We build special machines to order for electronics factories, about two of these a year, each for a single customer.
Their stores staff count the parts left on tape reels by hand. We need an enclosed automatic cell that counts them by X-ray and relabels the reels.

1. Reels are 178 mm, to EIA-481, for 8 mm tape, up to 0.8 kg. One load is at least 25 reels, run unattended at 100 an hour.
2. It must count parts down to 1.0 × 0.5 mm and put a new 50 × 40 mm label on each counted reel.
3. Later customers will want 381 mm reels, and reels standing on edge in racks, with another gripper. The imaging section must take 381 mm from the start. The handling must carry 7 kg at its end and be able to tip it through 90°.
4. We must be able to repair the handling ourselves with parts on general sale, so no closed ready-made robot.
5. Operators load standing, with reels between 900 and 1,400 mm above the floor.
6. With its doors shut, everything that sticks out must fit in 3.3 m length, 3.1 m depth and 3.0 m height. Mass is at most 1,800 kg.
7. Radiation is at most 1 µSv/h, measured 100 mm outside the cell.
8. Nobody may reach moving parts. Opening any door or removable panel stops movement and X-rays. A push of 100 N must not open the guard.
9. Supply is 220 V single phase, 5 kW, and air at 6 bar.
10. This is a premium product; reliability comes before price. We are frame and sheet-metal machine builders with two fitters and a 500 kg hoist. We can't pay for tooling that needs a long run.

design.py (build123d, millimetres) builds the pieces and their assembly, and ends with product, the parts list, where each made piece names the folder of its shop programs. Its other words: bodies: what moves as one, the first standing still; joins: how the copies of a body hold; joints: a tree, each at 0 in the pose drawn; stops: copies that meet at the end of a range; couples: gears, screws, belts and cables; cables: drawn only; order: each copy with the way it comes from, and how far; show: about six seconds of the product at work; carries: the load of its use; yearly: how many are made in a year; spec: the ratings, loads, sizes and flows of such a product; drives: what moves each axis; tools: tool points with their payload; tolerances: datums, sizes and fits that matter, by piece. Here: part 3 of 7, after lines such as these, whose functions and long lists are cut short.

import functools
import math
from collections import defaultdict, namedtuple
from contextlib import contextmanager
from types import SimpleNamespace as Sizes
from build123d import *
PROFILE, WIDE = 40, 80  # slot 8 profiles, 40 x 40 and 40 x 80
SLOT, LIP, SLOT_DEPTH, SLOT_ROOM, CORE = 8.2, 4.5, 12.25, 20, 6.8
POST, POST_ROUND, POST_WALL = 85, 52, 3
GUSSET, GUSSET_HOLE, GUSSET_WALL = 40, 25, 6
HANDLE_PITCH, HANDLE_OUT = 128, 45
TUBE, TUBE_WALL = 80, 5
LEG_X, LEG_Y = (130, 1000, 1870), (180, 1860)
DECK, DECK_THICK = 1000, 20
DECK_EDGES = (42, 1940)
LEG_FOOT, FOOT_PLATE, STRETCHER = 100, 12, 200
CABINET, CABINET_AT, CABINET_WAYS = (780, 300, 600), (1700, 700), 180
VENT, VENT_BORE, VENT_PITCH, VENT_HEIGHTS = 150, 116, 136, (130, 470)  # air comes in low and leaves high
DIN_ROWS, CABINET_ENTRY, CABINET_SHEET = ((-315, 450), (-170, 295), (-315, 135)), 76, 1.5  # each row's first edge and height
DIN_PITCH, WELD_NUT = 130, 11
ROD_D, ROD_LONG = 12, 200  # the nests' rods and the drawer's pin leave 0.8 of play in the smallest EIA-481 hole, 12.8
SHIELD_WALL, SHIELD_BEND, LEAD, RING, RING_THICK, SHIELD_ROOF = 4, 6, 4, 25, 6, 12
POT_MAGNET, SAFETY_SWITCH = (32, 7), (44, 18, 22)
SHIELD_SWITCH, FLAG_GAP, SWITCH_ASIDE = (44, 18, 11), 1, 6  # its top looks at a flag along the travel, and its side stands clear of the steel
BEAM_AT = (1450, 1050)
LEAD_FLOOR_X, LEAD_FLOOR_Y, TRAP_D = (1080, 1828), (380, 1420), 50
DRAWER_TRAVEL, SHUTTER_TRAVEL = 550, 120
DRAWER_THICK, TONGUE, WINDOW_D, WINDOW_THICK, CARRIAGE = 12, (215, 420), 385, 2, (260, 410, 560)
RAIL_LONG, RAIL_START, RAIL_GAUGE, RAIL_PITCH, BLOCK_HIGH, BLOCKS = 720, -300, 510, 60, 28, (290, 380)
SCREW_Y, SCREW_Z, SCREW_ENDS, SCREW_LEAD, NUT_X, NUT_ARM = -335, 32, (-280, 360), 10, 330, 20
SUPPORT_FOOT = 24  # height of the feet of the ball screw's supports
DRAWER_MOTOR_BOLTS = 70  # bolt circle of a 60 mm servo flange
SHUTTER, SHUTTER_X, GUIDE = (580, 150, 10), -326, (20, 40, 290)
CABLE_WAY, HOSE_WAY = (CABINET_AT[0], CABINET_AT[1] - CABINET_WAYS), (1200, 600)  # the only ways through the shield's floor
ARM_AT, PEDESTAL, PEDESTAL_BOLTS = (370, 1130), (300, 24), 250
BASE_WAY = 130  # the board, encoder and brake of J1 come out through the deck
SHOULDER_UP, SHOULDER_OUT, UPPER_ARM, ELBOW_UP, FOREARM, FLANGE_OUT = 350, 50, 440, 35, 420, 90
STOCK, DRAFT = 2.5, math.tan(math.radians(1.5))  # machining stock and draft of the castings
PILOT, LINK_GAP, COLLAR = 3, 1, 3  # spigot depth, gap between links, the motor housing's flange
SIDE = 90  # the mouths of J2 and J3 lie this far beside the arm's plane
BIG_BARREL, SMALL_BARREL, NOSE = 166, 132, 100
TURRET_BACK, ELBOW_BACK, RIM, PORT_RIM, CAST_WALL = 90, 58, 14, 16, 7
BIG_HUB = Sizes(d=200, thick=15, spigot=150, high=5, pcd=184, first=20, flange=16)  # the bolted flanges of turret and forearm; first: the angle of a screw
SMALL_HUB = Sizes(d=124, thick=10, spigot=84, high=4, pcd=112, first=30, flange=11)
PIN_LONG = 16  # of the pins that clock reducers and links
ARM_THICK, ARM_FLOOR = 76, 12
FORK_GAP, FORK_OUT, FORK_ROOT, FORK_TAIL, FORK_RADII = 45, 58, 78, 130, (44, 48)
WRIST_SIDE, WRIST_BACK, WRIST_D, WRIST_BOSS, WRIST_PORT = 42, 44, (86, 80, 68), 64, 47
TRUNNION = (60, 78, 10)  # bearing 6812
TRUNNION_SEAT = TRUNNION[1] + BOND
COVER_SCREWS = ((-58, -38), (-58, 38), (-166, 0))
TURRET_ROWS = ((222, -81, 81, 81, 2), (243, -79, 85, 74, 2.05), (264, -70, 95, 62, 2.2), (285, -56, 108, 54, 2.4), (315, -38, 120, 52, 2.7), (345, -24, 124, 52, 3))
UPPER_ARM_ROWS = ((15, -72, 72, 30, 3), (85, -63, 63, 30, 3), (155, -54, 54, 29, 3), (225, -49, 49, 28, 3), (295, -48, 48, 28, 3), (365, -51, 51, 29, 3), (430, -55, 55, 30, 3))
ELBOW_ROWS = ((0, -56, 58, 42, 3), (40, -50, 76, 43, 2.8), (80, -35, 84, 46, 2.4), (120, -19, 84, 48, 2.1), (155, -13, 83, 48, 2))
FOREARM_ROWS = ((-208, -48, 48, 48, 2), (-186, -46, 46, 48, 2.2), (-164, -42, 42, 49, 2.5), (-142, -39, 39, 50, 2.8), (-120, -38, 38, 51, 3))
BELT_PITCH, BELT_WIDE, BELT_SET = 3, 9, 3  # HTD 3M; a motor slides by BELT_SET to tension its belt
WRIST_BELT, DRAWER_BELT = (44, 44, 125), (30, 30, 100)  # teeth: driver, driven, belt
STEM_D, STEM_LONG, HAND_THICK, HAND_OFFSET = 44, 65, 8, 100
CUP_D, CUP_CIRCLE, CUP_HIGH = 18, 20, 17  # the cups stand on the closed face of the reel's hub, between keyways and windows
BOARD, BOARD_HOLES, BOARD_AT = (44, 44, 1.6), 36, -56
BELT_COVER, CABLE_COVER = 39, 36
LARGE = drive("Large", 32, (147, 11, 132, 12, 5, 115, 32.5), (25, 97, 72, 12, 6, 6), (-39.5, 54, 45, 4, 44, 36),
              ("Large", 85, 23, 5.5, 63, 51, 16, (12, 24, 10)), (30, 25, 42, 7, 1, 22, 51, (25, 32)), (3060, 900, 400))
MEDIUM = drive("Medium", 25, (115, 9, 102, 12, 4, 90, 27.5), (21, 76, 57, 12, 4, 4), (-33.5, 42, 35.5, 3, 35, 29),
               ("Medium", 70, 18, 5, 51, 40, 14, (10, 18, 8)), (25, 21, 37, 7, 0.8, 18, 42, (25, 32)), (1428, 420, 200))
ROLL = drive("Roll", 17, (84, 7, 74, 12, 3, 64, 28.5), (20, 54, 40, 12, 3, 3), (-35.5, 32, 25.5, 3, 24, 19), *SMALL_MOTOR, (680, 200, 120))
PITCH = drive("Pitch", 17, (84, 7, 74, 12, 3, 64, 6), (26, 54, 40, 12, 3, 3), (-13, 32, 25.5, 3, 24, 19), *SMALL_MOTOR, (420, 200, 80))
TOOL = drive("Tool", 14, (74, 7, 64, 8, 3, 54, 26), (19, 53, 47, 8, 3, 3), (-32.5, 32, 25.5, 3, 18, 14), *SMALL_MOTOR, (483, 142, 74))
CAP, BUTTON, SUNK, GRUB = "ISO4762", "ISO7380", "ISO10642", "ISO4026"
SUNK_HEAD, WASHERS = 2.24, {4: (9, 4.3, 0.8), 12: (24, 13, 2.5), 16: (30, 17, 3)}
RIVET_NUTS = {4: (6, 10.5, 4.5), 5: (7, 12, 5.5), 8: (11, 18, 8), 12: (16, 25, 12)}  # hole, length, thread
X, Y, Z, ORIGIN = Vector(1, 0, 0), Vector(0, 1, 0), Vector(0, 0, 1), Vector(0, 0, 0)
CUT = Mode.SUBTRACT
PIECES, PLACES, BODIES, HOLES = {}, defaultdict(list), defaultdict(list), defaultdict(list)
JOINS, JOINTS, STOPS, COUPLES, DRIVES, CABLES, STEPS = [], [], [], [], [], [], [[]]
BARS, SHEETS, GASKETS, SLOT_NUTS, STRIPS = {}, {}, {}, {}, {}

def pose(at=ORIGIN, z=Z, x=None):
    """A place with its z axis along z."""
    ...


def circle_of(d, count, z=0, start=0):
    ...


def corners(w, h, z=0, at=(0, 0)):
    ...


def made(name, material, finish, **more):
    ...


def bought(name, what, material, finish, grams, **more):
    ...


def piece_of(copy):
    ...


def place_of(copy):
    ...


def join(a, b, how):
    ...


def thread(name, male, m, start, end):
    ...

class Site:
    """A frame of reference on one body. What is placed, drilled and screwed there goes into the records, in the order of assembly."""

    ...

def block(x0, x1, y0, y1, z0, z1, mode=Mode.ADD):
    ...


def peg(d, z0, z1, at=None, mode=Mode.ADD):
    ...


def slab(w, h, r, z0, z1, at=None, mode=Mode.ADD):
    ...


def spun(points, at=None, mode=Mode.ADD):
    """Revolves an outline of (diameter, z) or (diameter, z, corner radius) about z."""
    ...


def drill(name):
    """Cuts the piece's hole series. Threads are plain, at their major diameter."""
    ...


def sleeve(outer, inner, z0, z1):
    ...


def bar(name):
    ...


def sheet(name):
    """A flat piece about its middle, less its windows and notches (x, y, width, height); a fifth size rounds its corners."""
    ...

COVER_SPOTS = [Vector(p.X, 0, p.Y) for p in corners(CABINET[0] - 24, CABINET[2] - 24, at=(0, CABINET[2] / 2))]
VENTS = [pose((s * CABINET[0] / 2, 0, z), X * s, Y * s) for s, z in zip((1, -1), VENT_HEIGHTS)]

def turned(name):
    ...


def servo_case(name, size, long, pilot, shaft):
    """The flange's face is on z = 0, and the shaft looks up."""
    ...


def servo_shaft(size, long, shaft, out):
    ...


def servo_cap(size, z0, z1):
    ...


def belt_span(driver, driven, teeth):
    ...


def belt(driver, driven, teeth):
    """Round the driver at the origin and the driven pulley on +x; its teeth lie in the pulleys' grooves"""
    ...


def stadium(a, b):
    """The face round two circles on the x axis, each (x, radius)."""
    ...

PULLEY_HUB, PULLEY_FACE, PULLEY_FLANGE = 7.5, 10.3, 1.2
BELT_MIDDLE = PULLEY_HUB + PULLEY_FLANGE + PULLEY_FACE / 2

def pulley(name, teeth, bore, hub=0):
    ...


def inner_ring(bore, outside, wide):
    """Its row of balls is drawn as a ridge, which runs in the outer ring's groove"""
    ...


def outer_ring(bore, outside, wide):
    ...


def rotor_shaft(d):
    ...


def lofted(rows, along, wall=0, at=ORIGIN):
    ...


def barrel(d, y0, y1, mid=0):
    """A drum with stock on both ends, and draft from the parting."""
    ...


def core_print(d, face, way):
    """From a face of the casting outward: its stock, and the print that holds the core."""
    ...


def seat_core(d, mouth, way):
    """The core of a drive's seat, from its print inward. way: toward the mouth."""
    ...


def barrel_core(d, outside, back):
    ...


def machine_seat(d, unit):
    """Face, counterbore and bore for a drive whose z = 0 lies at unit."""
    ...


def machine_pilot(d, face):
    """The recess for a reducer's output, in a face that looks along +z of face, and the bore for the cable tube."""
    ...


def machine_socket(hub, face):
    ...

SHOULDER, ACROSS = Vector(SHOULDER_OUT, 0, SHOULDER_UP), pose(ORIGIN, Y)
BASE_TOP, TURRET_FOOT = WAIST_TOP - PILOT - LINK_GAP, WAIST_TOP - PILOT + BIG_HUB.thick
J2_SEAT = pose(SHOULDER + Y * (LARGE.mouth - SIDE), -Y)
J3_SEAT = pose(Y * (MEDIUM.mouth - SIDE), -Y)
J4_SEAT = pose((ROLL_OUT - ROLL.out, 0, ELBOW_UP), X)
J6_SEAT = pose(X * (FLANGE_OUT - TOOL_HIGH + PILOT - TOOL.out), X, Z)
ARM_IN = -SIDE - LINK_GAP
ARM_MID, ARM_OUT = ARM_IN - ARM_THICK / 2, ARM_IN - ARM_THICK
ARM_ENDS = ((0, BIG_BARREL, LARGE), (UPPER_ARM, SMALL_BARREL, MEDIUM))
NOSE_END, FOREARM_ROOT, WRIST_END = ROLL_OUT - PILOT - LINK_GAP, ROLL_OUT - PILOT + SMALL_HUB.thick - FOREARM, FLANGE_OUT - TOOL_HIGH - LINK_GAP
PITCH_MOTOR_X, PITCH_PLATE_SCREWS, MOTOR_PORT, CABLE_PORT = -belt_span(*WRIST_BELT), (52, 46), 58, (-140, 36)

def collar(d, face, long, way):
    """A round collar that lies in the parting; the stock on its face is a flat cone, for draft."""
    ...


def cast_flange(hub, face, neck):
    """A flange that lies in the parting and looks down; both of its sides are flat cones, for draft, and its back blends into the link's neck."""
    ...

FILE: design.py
def socket_core(hub, face, long):
    """The core of a flange whose face looks down."""
    d = hub.spigot - 2 * STOCK
    return [*core_print(d, face, -1)[::-1], (d, face + hub.high + 2), (d - 5, face + hub.high + 5), (d - 5, face + long), (0, face + long)]


def turret_body():
    with BuildPart() as body:
        spun(cast_flange(BIG_HUB, TURRET_FOOT, 2 * TURRET_ROWS[0][3]))
        add(lofted(TURRET_ROWS, Z))
        spun(barrel(BIG_BARREL, -SIDE, TURRET_BACK), pose(SHOULDER, Y))
    return body.part


def turret_core():
    with BuildPart() as core:
        spun(socket_core(BIG_HUB, TURRET_FOOT, 19))
        add(lofted([(TURRET_FOOT + 16, *TURRET_ROWS[0][1:]), *TURRET_ROWS[1:]], Z, CAST_WALL + 1))
        spun(barrel_core(LARGE, BIG_BARREL, TURRET_BACK), pose(SHOULDER, Y))
    return core.part


def make_turret():
    with BuildPart() as turret:
        add(turret_body())
        add(turret_core(), mode=CUT)
        machine_socket(BIG_HUB, pose((0, 0, TURRET_FOOT), -Z))
        machine_seat(LARGE, J2_SEAT)
        peg(BIG_BARREL + 6, TURRET_BACK, TURRET_BACK + 6, pose(SHOULDER, Y), CUT)
        drill("Turret")
    return turret.part


def upper_arm_body():
    with BuildPart() as body:
        add(lofted(UPPER_ARM_ROWS, Z, at=Y * ARM_MID))
        for z, d, _ in ARM_ENDS:
            spun(barrel(d, ARM_OUT, ARM_IN, ARM_MID), pose(Z * z, Y))
    return body.part


def upper_arm_core():
    with BuildPart() as core:
        add(lofted(UPPER_ARM_ROWS, Z, CAST_WALL + 0.5, Y * ARM_MID))
        for z, d, gear in ARM_ENDS:
            room, port, boss, floor = d - 2 * CAST_WALL, d - 2 * PORT_RIM, gear.out_pcd + 12, ARM_IN - ARM_FLOOR
            spun([*core_print(port, ARM_OUT, -1)[::-1], (port, ARM_OUT + RIM), (room, ARM_OUT + RIM, 4), (room + 2, ARM_MID), (room, floor + 3, 4), (boss + 8, floor + 3), (boss, floor - STOCK), (0, floor - STOCK)], pose(Z * z, Y))
    return core.part


def make_upper_arm():
    with BuildPart() as arm:
        add(upper_arm_body())
        add(upper_arm_core(), mode=CUT)
        for z, d, gear in ARM_ENDS:
            for y0, y1, across in ((ARM_IN, ARM_IN + 6, d + 6), (ARM_OUT - 6, ARM_OUT, d + 6), (ARM_IN - ARM_FLOOR - 6, ARM_IN - ARM_FLOOR, gear.out_pcd + 20)):
                peg(across, y0, y1, pose(Z * z, Y), CUT)
            machine_pilot(gear, pose((0, ARM_IN, z), Y))
        drill("Upper arm")
    return arm.part


def elbow_body():
    with BuildPart() as body:
        spun(barrel(SMALL_BARREL, -SIDE, ELBOW_BACK), ACROSS)
        add(lofted(ELBOW_ROWS, X))
        spun(collar(NOSE, NOSE_END, 38, 1), pose(Z * ELBOW_UP, X))
    return body.part


def elbow_core():
    seat = seat_core(ROLL, NOSE_END, 1)
    with BuildPart() as core:
        spun(barrel_core(MEDIUM, SMALL_BARREL, ELBOW_BACK), ACROSS)
        add(lofted(ELBOW_ROWS, X, CAST_WALL - 0.5))
        spun([*seat[:-1], (seat[-1][0], seat[-1][1] - 5), (0, seat[-1][1] - 5)], pose(Z * ELBOW_UP, X))
    return core.part


def make_elbow():
    with BuildPart() as elbow:
        add(elbow_body())
        add(elbow_core(), mode=CUT)
        machine_seat(MEDIUM, J3_SEAT)
        machine_seat(ROLL, J4_SEAT)
        peg(SMALL_BARREL + 6, ELBOW_BACK, ELBOW_BACK + 6, ACROSS, CUT)
        drill("Elbow")
    return elbow.part


def fork_outline(grow=0):
    return stadium((-FORK_TAIL, FORK_RADII[0] + grow), (0, FORK_RADII[1] + grow))


def drafted(outline, half):
    """A prism across the arm, with draft from the parting; outline(grow) gives its section."""
    return Solid.make_loft([(ACROSS * Pos(0, 0, y) * outline(grow)).outer_wire() for y, grow in ((-half, 0), (0, DRAFT * half), (half, 0))], ruled=True)


def rounded_box(x0, x1, half, r):
    def outline(grow):
        face = Face.make_rect(x1 - x0 + 2 * grow, 2 * (half + grow))
        return Pos((x0 + x1) / 2, 0) * face.fillet_2d(r + grow, face.vertices())
    return outline


def forearm_body():
    with BuildPart() as body:
        spun(cast_flange(SMALL_HUB, FOREARM_ROOT, NOSE), pose(ORIGIN, X))
        spun(collar(NOSE, FOREARM_ROOT + 6, 14, -1), pose(ORIGIN, X))
        add(lofted(FOREARM_ROWS, X))
        add(drafted(fork_outline, FORK_OUT + STOCK))
    return body.part


def forearm_core():
    with BuildPart() as core:
        spun(socket_core(SMALL_HUB, FOREARM_ROOT, 18), pose(ORIGIN, X))
        add(lofted(FOREARM_ROWS, X, CAST_WALL - 1))
        add(drafted(rounded_box(-160, -FORK_ROOT - 10, 35, 26), FORK_OUT - 9))
        for x, d, way in ((PITCH_MOTOR_X, MOTOR_PORT, 1), (*CABLE_PORT, -1)):
            spun([(0, 0), (d, 0), *core_print(d, FORK_OUT, 1)], pose(X * x, Y * way))
    return core.part


def fork_core():
    with BuildPart() as core:
        add(drafted(rounded_box(-FORK_ROOT, 72, 72, 10), FORK_GAP))
        for d, way in ((PITCH.body - 2 * STOCK, 1), (TRUNNION[1] - 4 - 2 * STOCK, -1)):
            spun([(0, 0), (d, 0), *core_print(d, FORK_OUT, 1)], pose(ORIGIN, Y * way))
    return core.part


def make_forearm():
    outside, wide = TRUNNION_SEAT, TRUNNION[2]
    with BuildPart() as forearm:
        add(forearm_body())
        add([forearm_core(), fork_core()], mode=CUT)
        machine_socket(SMALL_HUB, pose(X * FOREARM_ROOT, -X))
        for s in (-1, 1):
            block(-190, 60, s * FORK_OUT, s * (FORK_OUT + 6), -60, 60, CUT)
        spun([(0, 40), (PITCH.body, 40), (PITCH.body, FORK_OUT - 0.5), (PITCH.body + 1, FORK_OUT), (0, FORK_OUT)], ACROSS, CUT)
        spun([(0, 40), (outside - 4, 40), (outside - 4, FORK_OUT - wide), (outside, FORK_OUT - wide), (outside, FORK_OUT - 0.5), (outside + 1, FORK_OUT), (0, FORK_OUT)], pose(ORIGIN, -Y), CUT)
        drill("Forearm")
    return forearm.part


WRIST_SEAT = WRIST_SIDE - PILOT - 6  # where the heads of the output's screws bear


def wrist_body():
    front, body, _ = WRIST_D
    with BuildPart() as wrist:
        spun([(0, -WRIST_BACK - STOCK - 2), (body, -WRIST_BACK - STOCK), (body, 33), (front, 39), *collar(front, WRIST_END, 30, 1)[1::-1]], pose(ORIGIN, X))
        spun(barrel(WRIST_BOSS - 2, -WRIST_SIDE, WRIST_SIDE), ACROSS)
    return wrist.part


def wrist_core():
    seat, room, port = seat_core(TOOL, WRIST_END, 1), WRIST_D[2], WRIST_PORT - 2 * STOCK
    with BuildPart() as core:
        spun([*seat, (room, seat[-1][1], 3), *core_print(room, -WRIST_BACK, -1)], pose(ORIGIN, X))
        spun([(0, WRIST_SEAT - STOCK), (52, WRIST_SEAT - STOCK), (60, WRIST_SIDE), (0, WRIST_SIDE)], ACROSS, CUT)
        spun([(0, 0), (port, 0), *core_print(port, WRIST_SIDE, 1)], pose(ORIGIN, -Y))
    return core.part


def make_wrist():
    with BuildPart() as wrist:
        add(wrist_body())
        add(wrist_core(), mode=CUT)
        machine_seat(TOOL, J6_SEAT)
        peg(WRIST_D[1] + 6, -WRIST_BACK - 6, -WRIST_BACK, pose(ORIGIN, X), CUT)
        for s in (-1, 1):
            peg(WRIST_BOSS + 2, s * WRIST_SIDE, s * (WRIST_SIDE + 6), ACROSS, CUT)
        spun([(0, WRIST_SIDE - PILOT), (PITCH.out_d, WRIST_SIDE - PILOT), (PITCH.out_d, WRIST_SIDE - 0.5), (PITCH.out_d + 1, WRIST_SIDE), (0, WRIST_SIDE)], ACROSS, CUT)
        spun([(0, -WRIST_SIDE), (WRIST_PORT + 1, -WRIST_SIDE), (WRIST_PORT, 0.5 - WRIST_SIDE), (WRIST_PORT, WRIST_SEAT), (0, WRIST_SEAT)], ACROSS, CUT)
        drill("Wrist")
    return wrist.part


def cap(name, d, port, high):
    with BuildPart() as cover:
        spun([(port, 0), (d, 0), (d - 3, high - 4, high - 8), (0.45 * d, high, d), (0, high), (0, high - 3), (0.45 * d, high - 3), (port, high - 7, min(high - 10, 8))])
        drill(name)
    return cover.part


CAP_HIGH, WRIST_CAP = 25, 30


def make_large_cap():
    return cap("Large cap", BIG_BARREL - 1, BIG_BARREL - 2 * PORT_RIM, CAP_HIGH)


def make_small_cap():
    return cap("Small cap", SMALL_BARREL - 1, SMALL_BARREL - 2 * PORT_RIM, CAP_HIGH)


def make_wrist_cap():
    with BuildPart() as cover:
        spun([(WRIST_D[2] - 2, 0), (WRIST_D[1], 0), (WRIST_D[1], WRIST_CAP, 28), (0, WRIST_CAP), (0, WRIST_CAP - 2.5), (WRIST_D[2] - 2, WRIST_CAP - 2.5, 18)])
        drill("Wrist cap")
    return cover.part


def fork_cover(name, high):
    with BuildPart() as outside:
        extrude(fork_outline(-0.3), amount=high, dir=Z)
        fillet(outside.faces().sort_by(Axis.Z)[-1].edges(), 16)
    with BuildPart() as room:
        extrude(fork_outline(-2.8), amount=high - 2.5, dir=Z)
        fillet(room.faces().sort_by(Axis.Z)[-1].edges(), 13.5)
        for spot in COVER_SCREWS:
            peg(14, 0, high, Pos(*spot), CUT)
    with BuildPart() as cover:
        add(outside.part)
        add(room.part, mode=CUT)
        drill(name)
    return cover.part


def make_belt_cover():
    return fork_cover("Belt cover", BELT_COVER)


def make_cable_cover():
    return fork_cover("Cable cover", CABLE_COVER)


def make_pitch_motor_plate():
    with BuildPart() as plate:
        with BuildSketch():
            RectangleRounded(69, 59, 6)
            Circle(15.25, mode=CUT)
            with GridLocations(*PITCH_PLATE_SCREWS, 2, 2):
                SlotOverall(4.5 + BELT_SET, 4.5, mode=CUT)
        extrude(amount=4)
        drill("Pitch motor plate")
    return plate.part


def make_pitch_motor():
    return servo_case("Pitch motor", 40, 50, 30, 8)


def make_pitch_motor_shaft():
    return servo_shaft(40, 50, 8, 32)


def make_pitch_brake():
    return servo_cap(40, -74, -50)


def make_pitch_encoder():
    return servo_cap(38, -96, -74)


def make_pitch_motor_pulley():
    return pulley("Pitch motor pulley", WRIST_BELT[0], 8, 18)


def make_pitch_pulley():
    return pulley("Pitch pulley", WRIST_BELT[1], PITCH.bore)


def make_pitch_belt():
    return belt(*WRIST_BELT)


def make_trunnion_bearing_inner():
    return inner_ring(*TRUNNION)


def make_trunnion_bearing_outer():
    return outer_ring(*TRUNNION)


# ================================================================ hand: pieces
def make_hand_plate():
    with BuildPart() as plate:
        with BuildSketch():
            add(stadium((BOARD_AT, 36), (HAND_OFFSET, CUP_CIRCLE + CUP_D / 2)))
            with Locations((HAND_OFFSET, 0)):
                Circle(ROD_D / 2 + 2, mode=CUT)  # the nest's rod passes here
        extrude(amount=HAND_THICK)
        drill("Hand plate")
    return plate.part


def make_suction_cup():
    with BuildPart() as cup:
        spun([(2.2, -3.8), (5, -3.8), (5, 0), (9, 0), (9, 6), (CUP_D - 1, 8.5), (11, 11.5), (CUP_D, CUP_HIGH - 0.5), (CUP_D, CUP_HIGH), (CUP_D - 3, CUP_HIGH), (7, 12), (2.2, 12)])
    return cup.part


def make_air_tee():
    with BuildPart() as tee:
        spun([(0, -3.8), (5, -3.8), (5, 0), (9, 0), (9, 17, 2), (0, 17)])
        peg(8.5, -10, 10, pose((0, 0, 11), X))
        peg(2.2, -4, 11, mode=CUT)
        peg(4, -10, 10, pose((0, 0, 11), X), CUT)
    return tee.part


def make_ejector():
    with BuildPart() as ejector:
        slab(56, 14, 2, 0, 4)
        slab(36, 14, 2, 4, 34)
        drill("Ejector")
    return ejector.part


def make_probe():
    with BuildPart() as probe:
        spun([(0, -HAND_THICK - CUP_HIGH), (3, -HAND_THICK - CUP_HIGH, 1), (3, -HAND_THICK - 3), (8, -HAND_THICK - 3), (8, 0), (12, 0), (12, 4), (9, 4), (9, 30), (0, 30)])
    return probe.part


def make_spacer():
    return sleeve(6, 3.2, 0, 5)


def make_hand_board():
    with BuildPart() as board:
        slab(*BOARD[:2], 2, 0, BOARD[2])
        with GridLocations(BOARD_HOLES, BOARD_HOLES, 2, 2):
            Hole(1.6)
    return board.part


# ================================================================ pieces cut from stock to the sizes in the layout
def make_table_beam():
    return bar("Table beam")


def make_table_cross_beam():
    return bar("Table cross beam")


def make_arm_bearer():
    return bar("Arm bearer")


def make_table_leg():
    return bar("Table leg")


def make_table_stretcher():
    return bar("Table stretcher")


def make_table_tie():
    return bar("Table tie")


def make_cabinet_bearer():
    return bar("Cabinet bearer")


def make_foot_plate():
    return sheet("Foot plate")


def make_arm_deck():
    return sheet("Arm deck")


def make_counter_deck():
    return sheet("Counter deck")


def make_shutter():
    return sheet("Shutter")


def make_shutter_lug():
    return bar("Shutter lug")


def make_shutter_flag():
    return bar("Shutter flag")


def make_cover_flag():
    return sheet("Cover flag")


def make_shutter_bridge():
    return sheet("Shutter bridge")


def make_service_frame():
    return sheet("Service frame")


def make_service_cover():
    return sheet("Service cover")


def make_hood_back():
    return sheet("Hood back")


def make_fence():
    return bar("Fence")


def make_nest_foot():
    return turned("Nest foot")


def make_nest_rod():
    return turned("Nest rod")


def make_pedestal():
    return sheet("Pedestal")


def make_large_rotor_shaft():
    return rotor_shaft(LARGE)


def make_large_rotor_hub():
    return turned("Large rotor hub")


def make_large_motor_housing():
    return turned("Large motor housing")


def make_turret_hub():
    return turned("Turret hub")


def make_large_cable_tube():
    return bar("Large cable tube")


def make_medium_rotor_shaft():
    return rotor_shaft(MEDIUM)


def make_medium_rotor_hub():
    return turned("Medium rotor hub")


def make_medium_motor_housing():
    return turned("Medium motor housing")


def make_medium_cable_tube():
    return bar("Medium cable tube")


def make_small_rotor_shaft():
    return rotor_shaft(TOOL)


def make_small_rotor_hub():
    return turned("Small rotor hub")


def make_roll_motor_housing():
    return turned("Roll motor housing")


def make_forearm_hub():
    return turned("Forearm hub")


def make_roll_cable_tube():
    return bar("Roll cable tube")


def make_trunnion():
    return turned("Trunnion")


def make_tool_motor_housing():
    return turned("Tool motor housing")


def make_tool_flange():
    return turned("Tool flange")


def make_tool_cable_tube():
    return bar("Tool cable tube")


def make_hand_stem():
    return turned("Hand stem")


def make_front_bottom_rail():
    return bar("Front bottom rail")


def make_station_upright():
    return bar("Station upright")


def make_lamp_upright():
    return bar("Lamp upright")


def make_desk_panel():
    return sheet("Desk panel")


def make_desk_rail():
    return bar("Desk rail")


def make_mullion():
    return bar("Mullion")


def make_operator_panel():
    return sheet("Operator panel")


def make_front_top_rail():
    return bar("Front top rail")


def make_roof_beam():
    return bar("Roof beam")


def make_left_bottom_rail():
    return bar("Left bottom rail")


def make_upright():
    return bar("Upright")


def make_hose_bay_panel():
    return sheet("Hose bay panel")


def make_hose_bay_rail():
    return bar("Hose bay rail")


def make_hatch_rail():
    return bar("Hatch rail")


def make_hatch_pane():
    return sheet("Hatch pane")


def make_end_bay_panel():
    return sheet("End bay panel")


def make_end_bay_sheet():
    return sheet("End bay sheet")


def make_left_top_rail():
    return bar("Left top rail")


def make_round_post():
    return bar("Round post")


def make_roof_pane_a():
    return sheet("Roof pane A")


def make_roof_pane_b():
    return sheet("Roof pane B")


def make_roof_pane_c():
    return sheet("Roof pane C")


def make_rear_bottom_rail():
    return bar("Rear bottom rail")


def make_rear_panel():
    return sheet("Rear panel")


def make_rear_mid_rail():
    return bar("Rear mid rail")


def make_rear_pane():
    return sheet("Rear pane")


def make_rear_top_rail():
    return bar("Rear top rail")


def make_roof_pane_d():
    return sheet("Roof pane D")


def make_right_bottom_rail():
    return bar("Right bottom rail")


def make_right_panel():
    return sheet("Right panel")


def make_right_mid_rail():
    return bar("Right mid rail")


def make_right_pane():
    return sheet("Right pane")


def make_right_top_rail():
    return bar("Right top rail")


def make_corner_post():
    return bar("Corner post")


def make_wide_door_bottom_rail():
    return bar("Wide door bottom rail")


def make_wide_door_panel():
    return sheet("Wide door panel")


def make_wide_door_mid_rail():
    return bar("Wide door mid rail")


def make_wide_door_pane():
    return sheet("Wide door pane")


def make_wide_door_top_rail():
    return bar("Wide door top rail")


def make_right_latch_stile():
    return bar("Right latch stile")


def make_right_hinge_stile():
    return bar("Right hinge stile")


def make_left_hinge_stile():
    return bar("Left hinge stile")


def make_left_latch_stile():
    return bar("Left latch stile")


def make_narrow_door_bottom_rail():
    return bar("Narrow door bottom rail")


def make_narrow_door_pane():
    return sheet("Narrow door pane")


def make_narrow_door_top_rail():
    return bar("Narrow door top rail")


def make_short_hinge_stile():
    return bar("Short hinge stile")


def make_short_latch_stile():
    return bar("Short latch stile")


def make_end_door_bottom_rail():
    return bar("End door bottom rail")


def make_end_door_panel():
    return sheet("End door panel")


def make_end_door_mid_rail():
    return bar("End door mid rail")


def make_end_door_pane():
    return sheet("End door pane")


def make_end_door_top_rail():
    return bar("End door top rail")


def make_shelf_bearer():
    return bar("Shelf bearer")


def make_display_plate():
    return sheet("Display plate")


def make_hood_lug():
    return sheet("Hood lug")


def make_joining_plate():
    return sheet("Joining plate")


def make_castor_plate():
    return sheet("Castor plate")


def make_hose_bay_pane():
    return sheet("Hose bay pane")


def make_lower_hatch_pane():
    return sheet("Lower hatch pane")


def make_middle_hatch_pane():
    return sheet("Middle hatch pane")


def make_drawer_pin():
    return turned("Drawer pin")


def make_guide_pin():
    return turned("Guide pin")


def make_large_tube_collar():
    return turned("Large tube collar")


def make_medium_tube_collar():
    return turned("Medium tube collar")


def make_small_tube_collar():
    return turned("Small tube collar")


def make_large_tube_end():
    return turned("Large tube end")


def make_medium_tube_end():
    return turned("Medium tube end")


def make_small_tube_end():
    return turned("Small tube end")


# ================================================================ layout: shared ways of fixing
FLOOR = Site()
ANODISED, WHITE_STEEL, DARK_STEEL = ("aluminium 6063-T6", "anodised aluminium"), ("mild steel S235", "#e2e2dc paint"), ("steel DC01", "#3a3c3e paint")
PLATE, CASTING, PRINTED = ("aluminium 6061-T6", "anodised aluminium"), ("aluminium A356", "#ece8de paint"), ("PA12", "#ece8de paint")
SLOT_HEADS = []
# The screws of arm, hand, drawer and shutter, and the castors' stems, are set with threadlocker.


def cores(copy, end, beyond):
    """Places on the axes of a profile's cores, beyond one of its ends."""
    kind, length = BARS[piece_of(copy)]
    return [Vector(x, 0, length + beyond if end else -beyond) for x in ([0] if kind == PROFILE else [-PROFILE / 2, PROFILE / 2])]


def end_screws(copy, ends):
    """Button heads in the tapped core of a profile's ends; they slide into the slot of the profile that it meets."""
    site = Site(place_of(copy))
    for end in ends:
        out, spots = Z if end else -Z, cores(copy, end, LIP)
        site.screws(BUTTON, 8, 20, spots, out, [], copy, LIP)
        SLOT_HEADS.extend((site.point(spot), site.way(out)) for spot in spots)


def through_screws(host, end, *rails):
    """Where two standing walls meet, screws go right through a profile of the one into the rails of the other."""
    for copy in rails:
        Site(place_of(copy)).screws(BUTTON, 8, 55, cores(copy, end, PROFILE), Z if end else -Z, [host], copy, PROFILE)


def access_holes():
    """A hole for the key behind each head that lies in a slot."""
    for name, (kind, length) in BARS.items():
        for k, at in enumerate(PLACES[name] if kind in (PROFILE, WIDE) else ()):
            own = Site(at.inverse())
            for head, out in SLOT_HEADS:
                p = own.point(head)
                if abs(p.X) < kind / 2 and abs(p.Y) < PROFILE / 2 and 0 < p.Z < length:
                    across = kind if abs(own.way(out).X) > 0.9 else PROFILE
                    if not any(h.d == 7 and abs(h.at[2] - p.Z) < 1 and own.way(out).dot(Vector(h.along)) > 0.9 for h in HOLES[name]):
                        FLOOR.bore(f"{name}-{k + 1}", head + out * (across - LIP), -out, 7, across - SLOT_DEPTH + 3)


def profile(site, name, kind, length, at, way=None, travel=0, ends=(0, 1)):
    """A slotted profile, with its M8 nuts slid in and its end screws started before it is fitted."""
    BARS[made(name, *ANODISED)] = (kind, length)
    with site.group(f"{name} {len(PLACES[name]) + 1}", way, travel):
        copy = site.fit(name, at)
        SLOT_NUTS[copy] = site.on(at).put([], Z, length + 20)
        end_screws(copy, ends)
    return copy


def gusset(site, corner, along, up, first, second):
    """A corner bracket. Its leg along is screwed to first, its leg up to second; each is (copy, by a slot nut or not)."""
    inside = site.on(pose(corner, up, along))
    copy = inside.fit(bought("Gusset", "corner bracket 40 x 40 for slot 8 profile", "aluminium A380", "aluminium", 38), None, (1, 0, 1), 20)
    for spot, out, (host, slot) in (((GUSSET_HOLE, 0, GUSSET_WALL), Z, first), ((GUSSET_WALL, 0, GUSSET_HOLE), X, second)):
        inside.screws(BUTTON, 8, 16 if slot else 20, [spot], out, [copy], host, GUSSET_WALL, deep=DECK_THICK + 3, slot=slot)


def foot(site, name, m, at, under):
    """A levelling foot with its lock nut and washer."""
    nut, washer = f"ISO4032 M{m}", f"ISO7089 M{m}"
    PIECES.update({part: {"bought": part} for part in (nut, washer)})
    with site.group(f"{name} {len(PLACES[name]) + 1}", -Z, 45):
        site.fit(name, Pos(*at))
        site.fit(nut, pose((*at[:2], under - WASHERS[m][2]), -Z), Z, 60)
        site.fit(washer, pose((*at[:2], under), -Z), Z, 60)


def on_deck(site, kind, m, length, spots, through, deck, grip, **more):
    return site.screws(kind, m, length, spots, Z, through, deck, grip, deep=DECK_THICK + 3, **more)


def rivet_nuts(site, m, spots, host, wall):
    """Threads for a wall that is too thin to tap."""
    name, (d, long, threaded) = f"Rivet nut M{m}", RIVET_NUTS[m]
    if name not in PIECES:
        thread(bought(name, f"blind rivet nut M{m}, countersunk head, knurled", "zinc steel", "zinc steel", round(m**3 / 90, 1)), False, m, Z * (threaded - long), Z * -long)
    for spot in spots:
        site.bore(host, spot, -Z, d, wall + 0.5, sink=d + 1)
        join(site.fit(name, Pos(Vector(spot)), Z, long + 5), host, "crimp")


def bush(site, host, d, wall):
    """A cable's hole in the face z = 0 of host, lined with rubber. Its barb catches behind a thin wall, and grips in the deck."""
    site.bore(host, ORIGIN, -Z, d, wall + 2)
    name = bought(f"Cable bush {d}x{wall}", f"barbed cable bush for a {d} mm hole, {wall} deep", "rubber NBR", "black rubber", round(d * (wall + 6) / 180, 1))
    join(site.fit(name, None, Z, wall + 8), host, "press" if wall > 10 else "snap")


def vents(fan, grille, walls, t):
    for site, host, name, what, grams in zip((fan, grille), walls, ("Filter fan", "Exit grille"), ("filter fan 120 mm, 24 V 6 W, 100 m3/h", "exit grille with filter mat, 150 x 150"), (420, 110)):
        site.bore(host, ORIGIN, -Z, VENT_BORE, t)
        rivet_nuts(site, 4, corners(VENT_PITCH, VENT_PITCH), host, t)
        site.screws(CAP, 4, 16, corners(VENT_PITCH, VENT_PITCH, 4), Z, [site.fit(bought(name, what, "ABS V0", "#d6d6d0 plastic", grams), None, Z, 20)], None, 4)


def earth_point(site, host, length, kind=BUTTON, **more):
    """A ring terminal under a screw of its own, on a toothed washer that bites a seat left bare. Gives the wire's way into it."""
    washer = site.fit(bought("Toothed washer", "toothed lock washer DIN 6798 A, M5", "spring steel", "zinc steel", 0.3), None, Z, 10)
    lug = site.fit(bought("Earth lug", "ring terminal M5 for an earth wire of 4 mm2", "copper", "tin", 2), Pos(0, 0, 1), Z, 10)
    site.screws(kind, 5, length, [Z * 2], Z, [washer, lug], host, 2, **more)
    return site.path((45, 0, 3.5), (20, 0, 3.5))


def safety_switch(site, host):
    """It stands 3 mm behind a lift-out panel, and looks at its back."""
    switch = site.fit(bought("Safety switch", "inductive safety switch, two channels, 8 mm range, 24 V", "PBT", "yellow plastic", 40), None, Z, 60)
    site.screws(SUNK, 4, 30, [(s * 15, 0, SAFETY_SWITCH[2]) for s in (-1, 1)], Z, [switch], host, SAFETY_SWITCH[2], slot=True)


def shield_switch(site, host, deep):
    """Its flag lifts straight off its face, so it is made only in the last 2 mm before the shield is shut."""
    what = "flush inductive safety switch, top sensing, two channels, on within 2 mm, assured off from 3 mm, 24 V"
    switch = site.fit(bought("Shield switch", what, "PBT", "yellow plastic", 20), None, Z, 60)
    site.screws(CAP, 4, 12, [(s * 15, 0, 5) for s in (-1, 1)], Z, [switch], host, 5, deep=deep, well=SHIELD_SWITCH[2] - 5)


def handle(site, host, deep):
    bow = site.fit(bought("Handle", "bow handle, holes 128 apart", "PA6-GF30", "black plastic", 60), None, Z, 30)
    site.screws(CAP, 6, 20, [(s * HANDLE_PITCH / 2, 0, 9) for s in (-1, 1)], Z, [bow], host, 9, deep=deep, well=HANDLE_OUT - 9)


# ================================================================ table: layout
BEAM_Z = DECK - DECK_THICK - TUBE / 2
SPAN_X, SPAN_Y = LEG_X[1] - LEG_X[0] - TUBE, LEG_Y[1] - LEG_Y[0] - TUBE


def tube(name, length, at, way, welds=()):
    BARS[made(name, *WHITE_STEEL)] = ("tube", length)
    copy = FLOOR.fit(name, at, way, 100)
    for other in welds:
        join(copy, other, "weld")  # MAG
    return copy


beams = [tube("Table beam", LEG_X[2] - LEG_X[0] + TUBE, pose((LEG_X[0] - TUBE / 2, y, BEAM_Z), X), Z) for y in LEG_Y]
cross_beams = [tube("Table cross beam", SPAN_Y, pose((x, LEG_Y[0] + TUBE / 2, BEAM_Z), Y), Z, beams) for x in LEG_X]

arm_bearers = [tube("Arm bearer", SPAN_X, pose((LEG_X[0] + TUBE / 2, ARM_AT[1] + s * PEDESTAL_BOLTS / 2, BEAM_Z), X), Z, cross_beams[:2]) for s in (-1, 1)]
LEG_LONG = BEAM_Z - TUBE / 2 - LEG_FOOT - FOOT_PLATE
legs = [[tube("Table leg", LEG_LONG, Pos(x, y, LEG_FOOT + FOOT_PLATE), -Z, [beam]) for y, beam in zip(LEG_Y, beams)] for x in LEG_X]
stretchers = [tube("Table stretcher", SPAN_Y, pose((x, LEG_Y[0] + TUBE / 2, STRETCHER), Y), X, pair) for x, pair in zip(LEG_X, legs)]
for i, j in ((0, 0), (0, 1), (1, 0), (1, 1)):
    tube("Table tie", SPAN_X, pose((LEG_X[i] + TUBE / 2, LEG_Y[j], STRETCHER), X), Y, [legs[i][j], legs[i + 1][j]])
BEARER_Y = (-330, 330)
cabinet_bearers = [tube("Cabinet bearer", SPAN_X, pose((LEG_X[1] + TUBE / 2, CABINET_AT[1] + y, STRETCHER), X), Z, stretchers[1:]) for y in BEARER_Y]
SHEETS[made("Foot plate", *WHITE_STEEL)] = (TUBE + 14, TUBE + 14, FOOT_PLATE, [])
for x, pair in zip(LEG_X, legs):
    for y, leg in zip(LEG_Y, pair):
        plate = FLOOR.fit("Foot plate", Pos(x, y, LEG_FOOT), -Z, 30)
        join(plate, leg, "weld")
        FLOOR.tap(plate, (x, y, LEG_FOOT), Z, 16, FOOT_PLATE + 4)
thread(bought("Table foot", "levelling foot M16, base 80, 135 high, 800 kg", "zinc steel", "zinc steel", 246), True, 16, (0, 0, 35), (0, 0, LEG_FOOT + 35))
for x in LEG_X:
    for y in LEG_Y:
        foot(FLOOR, "Table foot", 16, (x, y, 0), LEG_FOOT)
for s, bearer in zip((-1, 1), arm_bearers):
    rivet_nuts(FLOOR, 12, [(ARM_AT[0] + k * PEDESTAL_BOLTS / 2, ARM_AT[1] + s * PEDESTAL_BOLTS / 2, DECK - DECK_THICK) for k in (-1, 1)], bearer, TUBE_WALL)

# Devices of the control cabinet: width, height, depth, rail, what it is, colour, grams
DEVICES = {
    "Mains filter": (80, 120, 110, 0, "mains filter 230 V 25 A", "grey", 900),
    "Main breaker": (54, 90, 75, 0, "main breaker with 30 mA residual current trip, 2 poles, 230 V 25 A", "#e4e4de", 330),
    "Contactor": (90, 90, 100, 0, "pair of safety contactors 230 V 25 A, coils 24 V", "#555a5e", 760),
    "Drive supply": (230, 170, 190, 0, "power supply 230 V to 48 V 63 A, 3000 W, with brake chopper", "#b8bcc0", 5200),
    "Control supply": (85, 125, 130, 0, "power supply 230 V to 24 V 20 A, 480 W", "#b8bcc0", 1400),
    "Earth terminals": (164, 70, 50, 1, "earth terminal block, sixteen ways of 6 mm2", "#9ab428", 320),
    "Branch breakers": (108, 90, 75, 1, "three circuit breakers C6, 2 poles, 230 V", "#e4e4de", 660),
    "Bus fuses": (54, 90, 75, 1, "fuse holder with DC fuses of 50 A and 10 A", "#e4e4de", 200),
    "Control fuses": (94, 90, 75, 1, "electronic circuit protector 24 V, eight channels of 1 to 6 A", "#555a5e", 220),
    "Safety relay": (112, 110, 120, 2, "two-channel safety controller with five safe outputs, lamp monitor and FSoE, 24 V", "yellow", 350),
    "PLC": (130, 100, 85, 2, "PLC with 32 inputs and 32 outputs, 24 V", "#555a5e", 700),
    "Arm controller": (120, 160, 170, 2, "six-axis motion controller with safety-rated zone and speed monitoring, EtherCAT P, 24 V", "#555a5e", 2200),
    "Drawer drive": (50, 150, 130, 2, "servo drive 48 V 7 A, 21 A peak, with safe torque off", "#555a5e", 800),
    "Industrial PC": (150, 170, 180, 2, "industrial PC, 24 V 90 W", "#3a3c3e", 4200),
}
CONTROLS = FLOOR.on(pose((*CABINET_AT, STRETCHER + TUBE / 2), Z, Y))  # it opens toward the end door
what = "steel control cabinet 780 x 600 x 300 with mounting plate"
for y, bearer in zip(BEARER_Y, cabinet_bearers):
    rivet_nuts(CONTROLS, 8, [(y, s * 90, 0) for s in (-1, 1)], bearer, TUBE_WALL)
cabinet = CONTROLS.fit(bought("Control cabinet", what, "steel", "#d6d6d0 paint", 26000), None, -Y, 400)
CONTROLS.screws(BUTTON, 8, 20, corners(2 * BEARER_Y[1], 180, CABINET_SHEET), Z, [cabinet], None, CABINET_SHEET, recess=40)
FAN, GRILLE = map(CONTROLS.on, VENTS)
vents(FAN, GRILLE, [cabinet] * 2, CABINET_SHEET)
ENTRY_PLATES, DEVICE_SITES = {}, {}
for up, name, at in ((True, "Upper entry plate", pose((-CABINET_WAYS, 0, CABINET[2]))), (False, "Lower entry plate", pose((CABINET_WAYS, 0, 0), -Z))):
    what = f"round membrane cable entry plate for a {CABINET_ENTRY} mm hole, {37 if up else 19} ways, IP54, with strain relief"
    CONTROLS.on(at).bore(cabinet, ORIGIN, -Z, CABINET_ENTRY, CABINET_SHEET)
    ENTRY_PLATES[up] = CONTROLS.on(at).fit(bought(name, what, "TPE", "black plastic", 35), None, Z, 10)
    join(ENTRY_PLATES[up], cabinet, "snap")
for row, (x, z) in enumerate(DIN_ROWS):
    din = CONTROLS.on(pose((0, CABINET[1] / 2 - 20, z), -Y, X))
    top_hat = din.fit(bought("DIN rail", "DIN rail 35 x 7.5, 700 long", "steel", "zinc steel", 230), None, Z, 320)
    din.screws(BUTTON, 5, 10, [(k * DIN_PITCH / 2, 0, 1) for k in range(-5, 6, 2)], Z, [top_hat], cabinet, 1, deep=WELD_NUT + 1)
    for name, (w, high, _, on, what_it_is, colour, grams) in DEVICES.items():
        if on == row:
            site = DEVICE_SITES[name] = din.on(Pos(x + w / 2, 0))
            device = site.fit(bought(name, what_it_is + ", clips on DIN rail", "PC-ABS V0", colour + " plastic", grams), None, Z, 300)
            join(device, top_hat, "snap")
            if grams > 2000:
                site.screws(BUTTON, 5, 10, corners(w - 30, high + 14, 4), Z, [device], cabinet, 4, deep=WELD_NUT + 1)
            x += w + 15
EARTHS = {"cabinet": earth_point(CONTROLS.on(pose((-330, CABINET[1] / 2 - 20, 550), -Y, X)), cabinet, 10, deep=WELD_NUT + 1),
          "table": earth_point(CONTROLS.on(pose((BEARER_Y[1], 310, 0), Z, -X)), cabinet_bearers[1], 10, deep=TUBE_WALL + 5)}
GLAND = CONTROLS.on(pose((DEVICE_SITES["Main breaker"].at.position.Y - CABINET_AT[1], -90, 0), -Z))
GLAND.bore(cabinet, ORIGIN, -Z, 20.5, CABINET_SHEET)
for name, male, way, grams in (("Cord gland", True, dict(way=Z, travel=15), 12), ("Gland nut", False, dict(path=[[0, 0, 35], [150, 0, 0]]), 2)):
    screwed = {"male": male, "d": 20, "pitch": 1.5, "from": [0, 0, -CABINET_SHEET], "to": [0, 0, -10 if male else -CABINET_SHEET - 6]}
    GLAND.fit(bought(name, "cable gland M20 x 1.5, cable 7 to 13 mm, with lock nut", "PA6", "grey plastic", grams, threads=[screwed]), **way)
with CONTROLS.group("cabinet cover", -Y, 150):
    cover = CONTROLS.fit(bought("Cabinet cover", "screw-on cabinet cover 780 x 600", "steel", "#d6d6d0 paint", 6500))
    EARTHS["cover"] = earth_point(CONTROLS.on(pose((-345, WELD_NUT + 1 - CABINET[1] / 2, 300), Y, Z)), cover, 10, deep=WELD_NUT - 1)
CONTROLS.screws(CAP, 6, 30, [spot - Y * CABINET[1] / 2 for spot in COVER_SPOTS], -Y, [cover], cabinet, 20, deep=8, recess=100)

decks = []
for name, x0, x1, lines in (("Arm deck", DECK_EDGES[0], LEG_X[1] - 0.5, ((LEG_X[0], 0), (LEG_X[1] - 18, 1))), ("Counter deck", LEG_X[1] + 0.5, DECK_EDGES[1], ((LEG_X[1] + 18, 1), (LEG_X[2], 2)))):
    SHEETS[made(name, *PLATE)] = (x1 - x0, DECK_EDGES[1] - DECK_EDGES[0], DECK_THICK, [], 10)
    if x0 < POST:  # a notch for the round post
        SHEETS[name][3].append(((x0 - x1) / 2, (DECK_EDGES[0] - DECK_EDGES[1]) / 2, *[2 * (POST + 3 - x0)] * 2))
    fixings = [(x, sum(LEG_Y) / 2 + s * 720, cross_beams[k]) for x, k in lines for s in (-1, 1)] + [(LEG_X[1] + (440 if x0 > LEG_X[0] else -440), y, beam) for y, beam in zip(LEG_Y, beams)]
    for x, y, beam in fixings:
        rivet_nuts(FLOOR, 8, [(x, y, DECK - DECK_THICK)], beam, TUBE_WALL)
    with FLOOR.group(name.lower(), Z, 100):
        decks.append(FLOOR.fit(name, Pos((x0 + x1) / 2, sum(DECK_EDGES) / 2, DECK - DECK_THICK)))
        if x0 > POST:  # aluminium alone would let scattered rays through
            lead_floor = FLOOR.fit(bought("Lead floor", "lead sheet 2 mm, 748 x 1040", "lead", "grey steel", 17600), Pos(sum(LEAD_FLOOR_X) / 2, sum(LEAD_FLOOR_Y) / 2, DECK - DECK_THICK - LEAD / 2), -Z, 20)
            join(lead_floor, decks[-1], "glue")
    FLOOR.screws(SUNK, 8, 40, [(x, y, DECK) for x, y, _ in fixings], Z, decks[-1:], None, DECK_THICK)
arm_deck, counter_deck = decks
FLOOR.bore(arm_deck, (*ARM_AT, DECK), -Z, BASE_WAY, DECK_THICK)


def cable_trap(site, host, t):
    site.bore(host, ORIGIN, -Z, TRAP_D, t)
    join(site.fit(bought("Cable trap", "flanged lead cable sleeve 50 x 5, 100 long", "lead", "grey steel", 850), None, Z, 110), host, "glue")


def through_lead(site, spot, d):
    """Room in the lead floor for what passes the deck at spot."""
    x, y, _ = site.point(spot)
    if LEAD_FLOOR_X[0] < x < LEAD_FLOOR_X[1] and LEAD_FLOOR_Y[0] < y < LEAD_FLOOR_Y[1]:
        FLOOR.bore(lead_floor, (x, y, DECK - DECK_THICK), -Z, d, LEAD / 2)


for spot in (CABLE_WAY, HOSE_WAY):
    cable_trap(FLOOR.on(Pos(*spot, DECK)), counter_deck, DECK_THICK)
    through_lead(FLOOR, spot, TRAP_D + 1)

# ================================================================ counter: layout
COUNTER = FLOOR.on(Pos(*BEAM_AT, DECK))
DRAWER = COUNTER.on(body="drawer")
beam_stop = COUNTER.fit(bought("Beam stop", "lead sheet 4 mm, 470 x 470", "lead", "grey steel", 10000), None, Z, 20)
detector = COUNTER.fit(bought("Detector", "flat panel X-ray detector 430 x 430, 0.14 mm pixels, 24 V 30 W", "aluminium and carbon", "#2c2c2e plastic", 4500), Pos(0, 0, LEAD), Z, 20)
on_deck(COUNTER, SUNK, 4, 30, corners(444, 444, LEAD + 15), [detector, beam_stop], counter_deck, LEAD + 15)

what = f"profile rail 15 with two wiper-sealed carriages, {RAIL_LONG} long, 11.4 kN"
blocks = []
COUNTER.dowels(5, PIN_LONG, [(RAIL_START + k * RAIL_LONG / 12, -RAIL_GAUGE / 2 - 10, 0) for k in (1, 6, 11)], Z, counter_deck, PIN_LONG - 3.5)  # the first rail is pushed against these, and the drawer aligns the second
for y in (-RAIL_GAUGE / 2, RAIL_GAUGE / 2):
    guide_rail = COUNTER.fit(bought("Guide rail", what, "bearing steel", "ground steel", 1040), Pos(RAIL_START, y, 0), Z, 30)
    on_deck(COUNTER, CAP, 4, 20, [(x, y, 9.7) for x in range(RAIL_START + RAIL_PITCH // 2, RAIL_START + RAIL_LONG, RAIL_PITCH)], [guide_rail], counter_deck, 9.7, well=5.3)
    blocks += [(DRAWER.fit(bought("Guide block", what, "bearing steel", "ground steel", 180), Pos(x, y, 0), X, 200), (x, y)) for x in BLOCKS]
with DRAWER.group("drawer plate", Z, 40):
    drawer = DRAWER.fit(made("Drawer", *PLATE), Pos(0, 0, BLOCK_HIGH))
    DRAWER_TOP = BLOCK_HIGH + DRAWER_THICK
    WINDOW_TOP = DRAWER_TOP + WINDOW_THICK
    window = DRAWER.fit(bought("Drawer window", "carbon fibre sheet 2 mm, 411 round", "carbon fibre", "black plastic", 410), Pos(0, 0, DRAWER_TOP), Z, 10)
    join(window, drawer, "glue")
    drawer_pin = DRAWER.fit(made("Drawer pin", *PLATE), Pos(0, 0, WINDOW_TOP), Z, 10)  # it centres the reel by its hub, and shades no tape
    DRAWER.screws(BUTTON, 5, 10, [Z * DRAWER_TOP], -Z, [window], drawer_pin, WINDOW_THICK)
join(DRAWER.fit(bought("Reel", "reel of components on 8 mm tape, 178 mm", "PS", "#ece6e2 plastic", 130, prop=True), Pos(0, 0, WINDOW_TOP), Z, 30), window, "rests")
for copy, at in blocks:
    DRAWER.screws(CAP, 4, 16, corners(26, 26, DRAWER_TOP, at), Z, [drawer], copy, DRAWER_THICK, deep=5.5)
bumpers = []
for x, y in ((CARRIAGE[1] + 8, 120), (CARRIAGE[1] + 8, -120), (CARRIAGE[0] - DRAWER_TRAVEL - 8, 224), (CARRIAGE[0] - DRAWER_TRAVEL - 8, -224)):
    bumpers.append(COUNTER.fit(bought("Bumper", "rubber stop block 16 x 22 x 40 with a steel sleeve", "rubber NBR", "black rubber", 25), Pos(x, y, 0), Z, 50))
    on_deck(COUNTER, CAP, 6, 40, [(x, y, 30)], bumpers[-1:], counter_deck, 30, well=10)

SPINDLE = COUNTER.on(pose((0, SCREW_Y, SCREW_Z), X, Y))  # z along the ball screw, y up
SCREW, NUT = SPINDLE.on(body="drawer screw"), SPINDLE.on(body="drawer")
with SPINDLE.group("ball screw", Y, 80):
    what = f"ball screw and nut 16 x {SCREW_LEAD}, thread {SCREW_ENDS[1] - SCREW_ENDS[0]} long, 10.8 kN"
    ball_screw, ball_nut = SPINDLE.put([SCREW.place(bought("Ball screw", what, "bearing steel", "bright steel", 980)), NUT.place(bought("Ball nut", what, "bearing steel", "grey steel", 241), Pos(0, 0, NUT_X))])
    nut_bracket = NUT.fit(made("Nut bracket", *PLATE), Pos(0, 0, NUT_X - 20), -Z, 700)
    NUT.screws(CAP, 5, 25, circle_of(38, 4, NUT_X + 10, 45), Z, [ball_nut], nut_bracket, 10, deep=22)
    supports = []
    for name, what, z, way, grams in (("Fixed support", "ball screw support with paired angular bearings and lock nut, 12 mm", SCREW_ENDS[1], Z, 380), ("Floating support", "ball screw support with a ball bearing, 10 mm", SCREW_ENDS[0] - 20, -Z, 280)):
        pair = SPINDLE.put([SPINDLE.place(bought(name, what, "steel", "black steel", grams), Pos(0, 0, z)), SCREW.place(bought(name + " ring", what, "bearing steel", "bright steel", 30 if way == Z else 6), Pos(0, 0, z))], way, 70)
        join(pair[1], ball_screw, "press")
        supports.append((pair[0], z + 10))
for copy, z in supports:
    SPINDLE.screws(CAP, 6, 40, [(s * 24, SUPPORT_FOOT - SCREW_Z, z) for s in (-1, 1)], Y, [copy], counter_deck, SUPPORT_FOOT, deep=DECK_THICK + 3)
DRAWER.screws(CAP, 6, 30, [(NUT_X - 10, y - CARRIAGE[2] / 2, DRAWER_TOP + NUT_ARM) for y in (9, 23)], Z, [nut_bracket], drawer, NUT_ARM, deep=DRAWER_THICK + 2)


def hub_pulley(site, name, what, grams, bore, hub, z):
    """A pulley that two set screws lock on its shaft."""
    with site.group(f"{name} {len(PLACES[name]) + 1}", Z, 40):
        copy = site.fit(bought(name, what, "aluminium 6061", "aluminium", grams), Pos(0, 0, z))
        for out in (X, Y):
            site.set_screw(copy, 4, 5, out * bore / 2 + Z * (z + PULLEY_HUB / 2), out, (hub - bore) / 2)
    return copy


MOTOR = SPINDLE.on(Pos(-belt_span(*DRAWER_BELT), 0, SCREW_ENDS[1] + 23))
with MOTOR.group("drawer motor", Y, 80):
    what = "servo motor 60 mm, 48 V 200 W, 0.64 N m, 3000 rpm, with batteryless multi-turn absolute encoder"
    drawer_motor = MOTOR.put([MOTOR.place(bought("Drawer motor", what, "aluminium", "black paint", 650)), MOTOR.on(body="drawer motor").place(bought("Drawer motor shaft", what, "steel", "bright steel", 220)),
                              MOTOR.place(bought("Drawer encoder", what, "PA6", "#8c1e1e plastic", 80))])
    motor_plate = MOTOR.fit(made("Drawer motor plate", *PLATE), None, Z, 50)
    PIECES["ISO7089 M4"] = {"bought": "ISO7089 M4"}
    for spot in circle_of(DRAWER_MOTOR_BOLTS, 4, 12, 45):
        MOTOR.fit("ISO7089 M4", Pos(spot), Z, 10)
    MOTOR.screws(CAP, 4, 20, circle_of(DRAWER_MOTOR_BOLTS, 4, 12 + WASHERS[4][2], 45), Z, [], drawer_motor[0], 12 + WASHERS[4][2])
MOTOR.screws(CAP, 6, 30, [(s * 43, 20 - SCREW_Z, 6) for s in (-1, 1)], Y, [motor_plate], counter_deck, 20, deep=DECK_THICK + 3)
drawer_pulleys = [hub_pulley(site, name, f"timing pulley HTD 3M, {teeth} teeth, bore {bore}, two set screws", 24, bore, 22, z) for site, name, teeth, bore, z in (
    (MOTOR.on(body="drawer motor"), "Drawer motor pulley", DRAWER_BELT[0], 11, 15), (SCREW, "Drawer pulley", DRAWER_BELT[1], 10, SCREW_ENDS[1] + 38))]
drawer_belt = MOTOR.fit(bought("Drawer belt", f"timing belt HTD 3M, 9 wide, {DRAWER_BELT[2]} teeth", "rubber", "black rubber", 6, flexible=True), Pos(0, 0, 15 + BELT_MIDDLE), in_place="wound")
COUNTER.joint("drawer", "slide", "drawer", (BLOCKS[0], RAIL_GAUGE / 2, 10), -X, (0, DRAWER_TRAVEL), after={"shutter": SHUTTER_TRAVEL})
SPINDLE.joint("drawer screw", "hinge", "drawer screw", (0, 0, SCREW_ENDS[1] + 10))
MOTOR.joint("drawer motor", "hinge", "drawer motor")
STOPS += [dict(joint="drawer", at=0, between=[drawer, bumpers[0]]), dict(joint="drawer", at=DRAWER_TRAVEL, between=[drawer, bumpers[2]])]
COUPLES += [dict(follows="drawer screw", drive="drawer", ratio=360 / SCREW_LEAD, between=[ball_screw, ball_nut], unit=True),
            dict(follows="drawer motor", drive="drawer screw", between=drawer_pulleys, belt=drawer_belt)]
DRIVES.append(dict(joint="drawer", by=drawer_motor[:2], rated=340, peak=1000, speed=400, brake=False))

GATE = COUNTER.on(Pos(SHUTTER_X, 0, 0))
LIFT, GUIDE_Y, ROD_X = GATE.on(body="shutter"), SHUTTER[0] / 2 - 12, 21
guides = [GATE.fit(made("Shutter guide", "acetal (POM)", "white plastic"), pose((0, s * GUIDE_Y, 0), Z, X * s), Z, 20) for s in (-1, 1)]
for s, guide in zip((-1, 1), guides):
    GATE.screws(CAP, 6, 40, [(0, s * (GUIDE_Y + y), -DECK_THICK) for y in (20, 33)], -Z, [counter_deck], guide, DECK_THICK)
    for y in (20, 33):
        through_lead(GATE, (0, s * (GUIDE_Y + y)), 12)
SWITCH_OUT, FLAG_OUT = SWITCH_ASIDE + SHIELD_SWITCH[1] / 2, SWITCH_ASIDE + SHIELD_SWITCH[1]
SHUTTER_SWITCHES = [GATE.on(pose((SHUTTER[2] / 2 + SWITCH_OUT, s * 170, 0), Z, Y)) for s in (-1, 1)]
for site in SHUTTER_SWITCHES:
    shield_switch(site, counter_deck, DECK_THICK + 3)
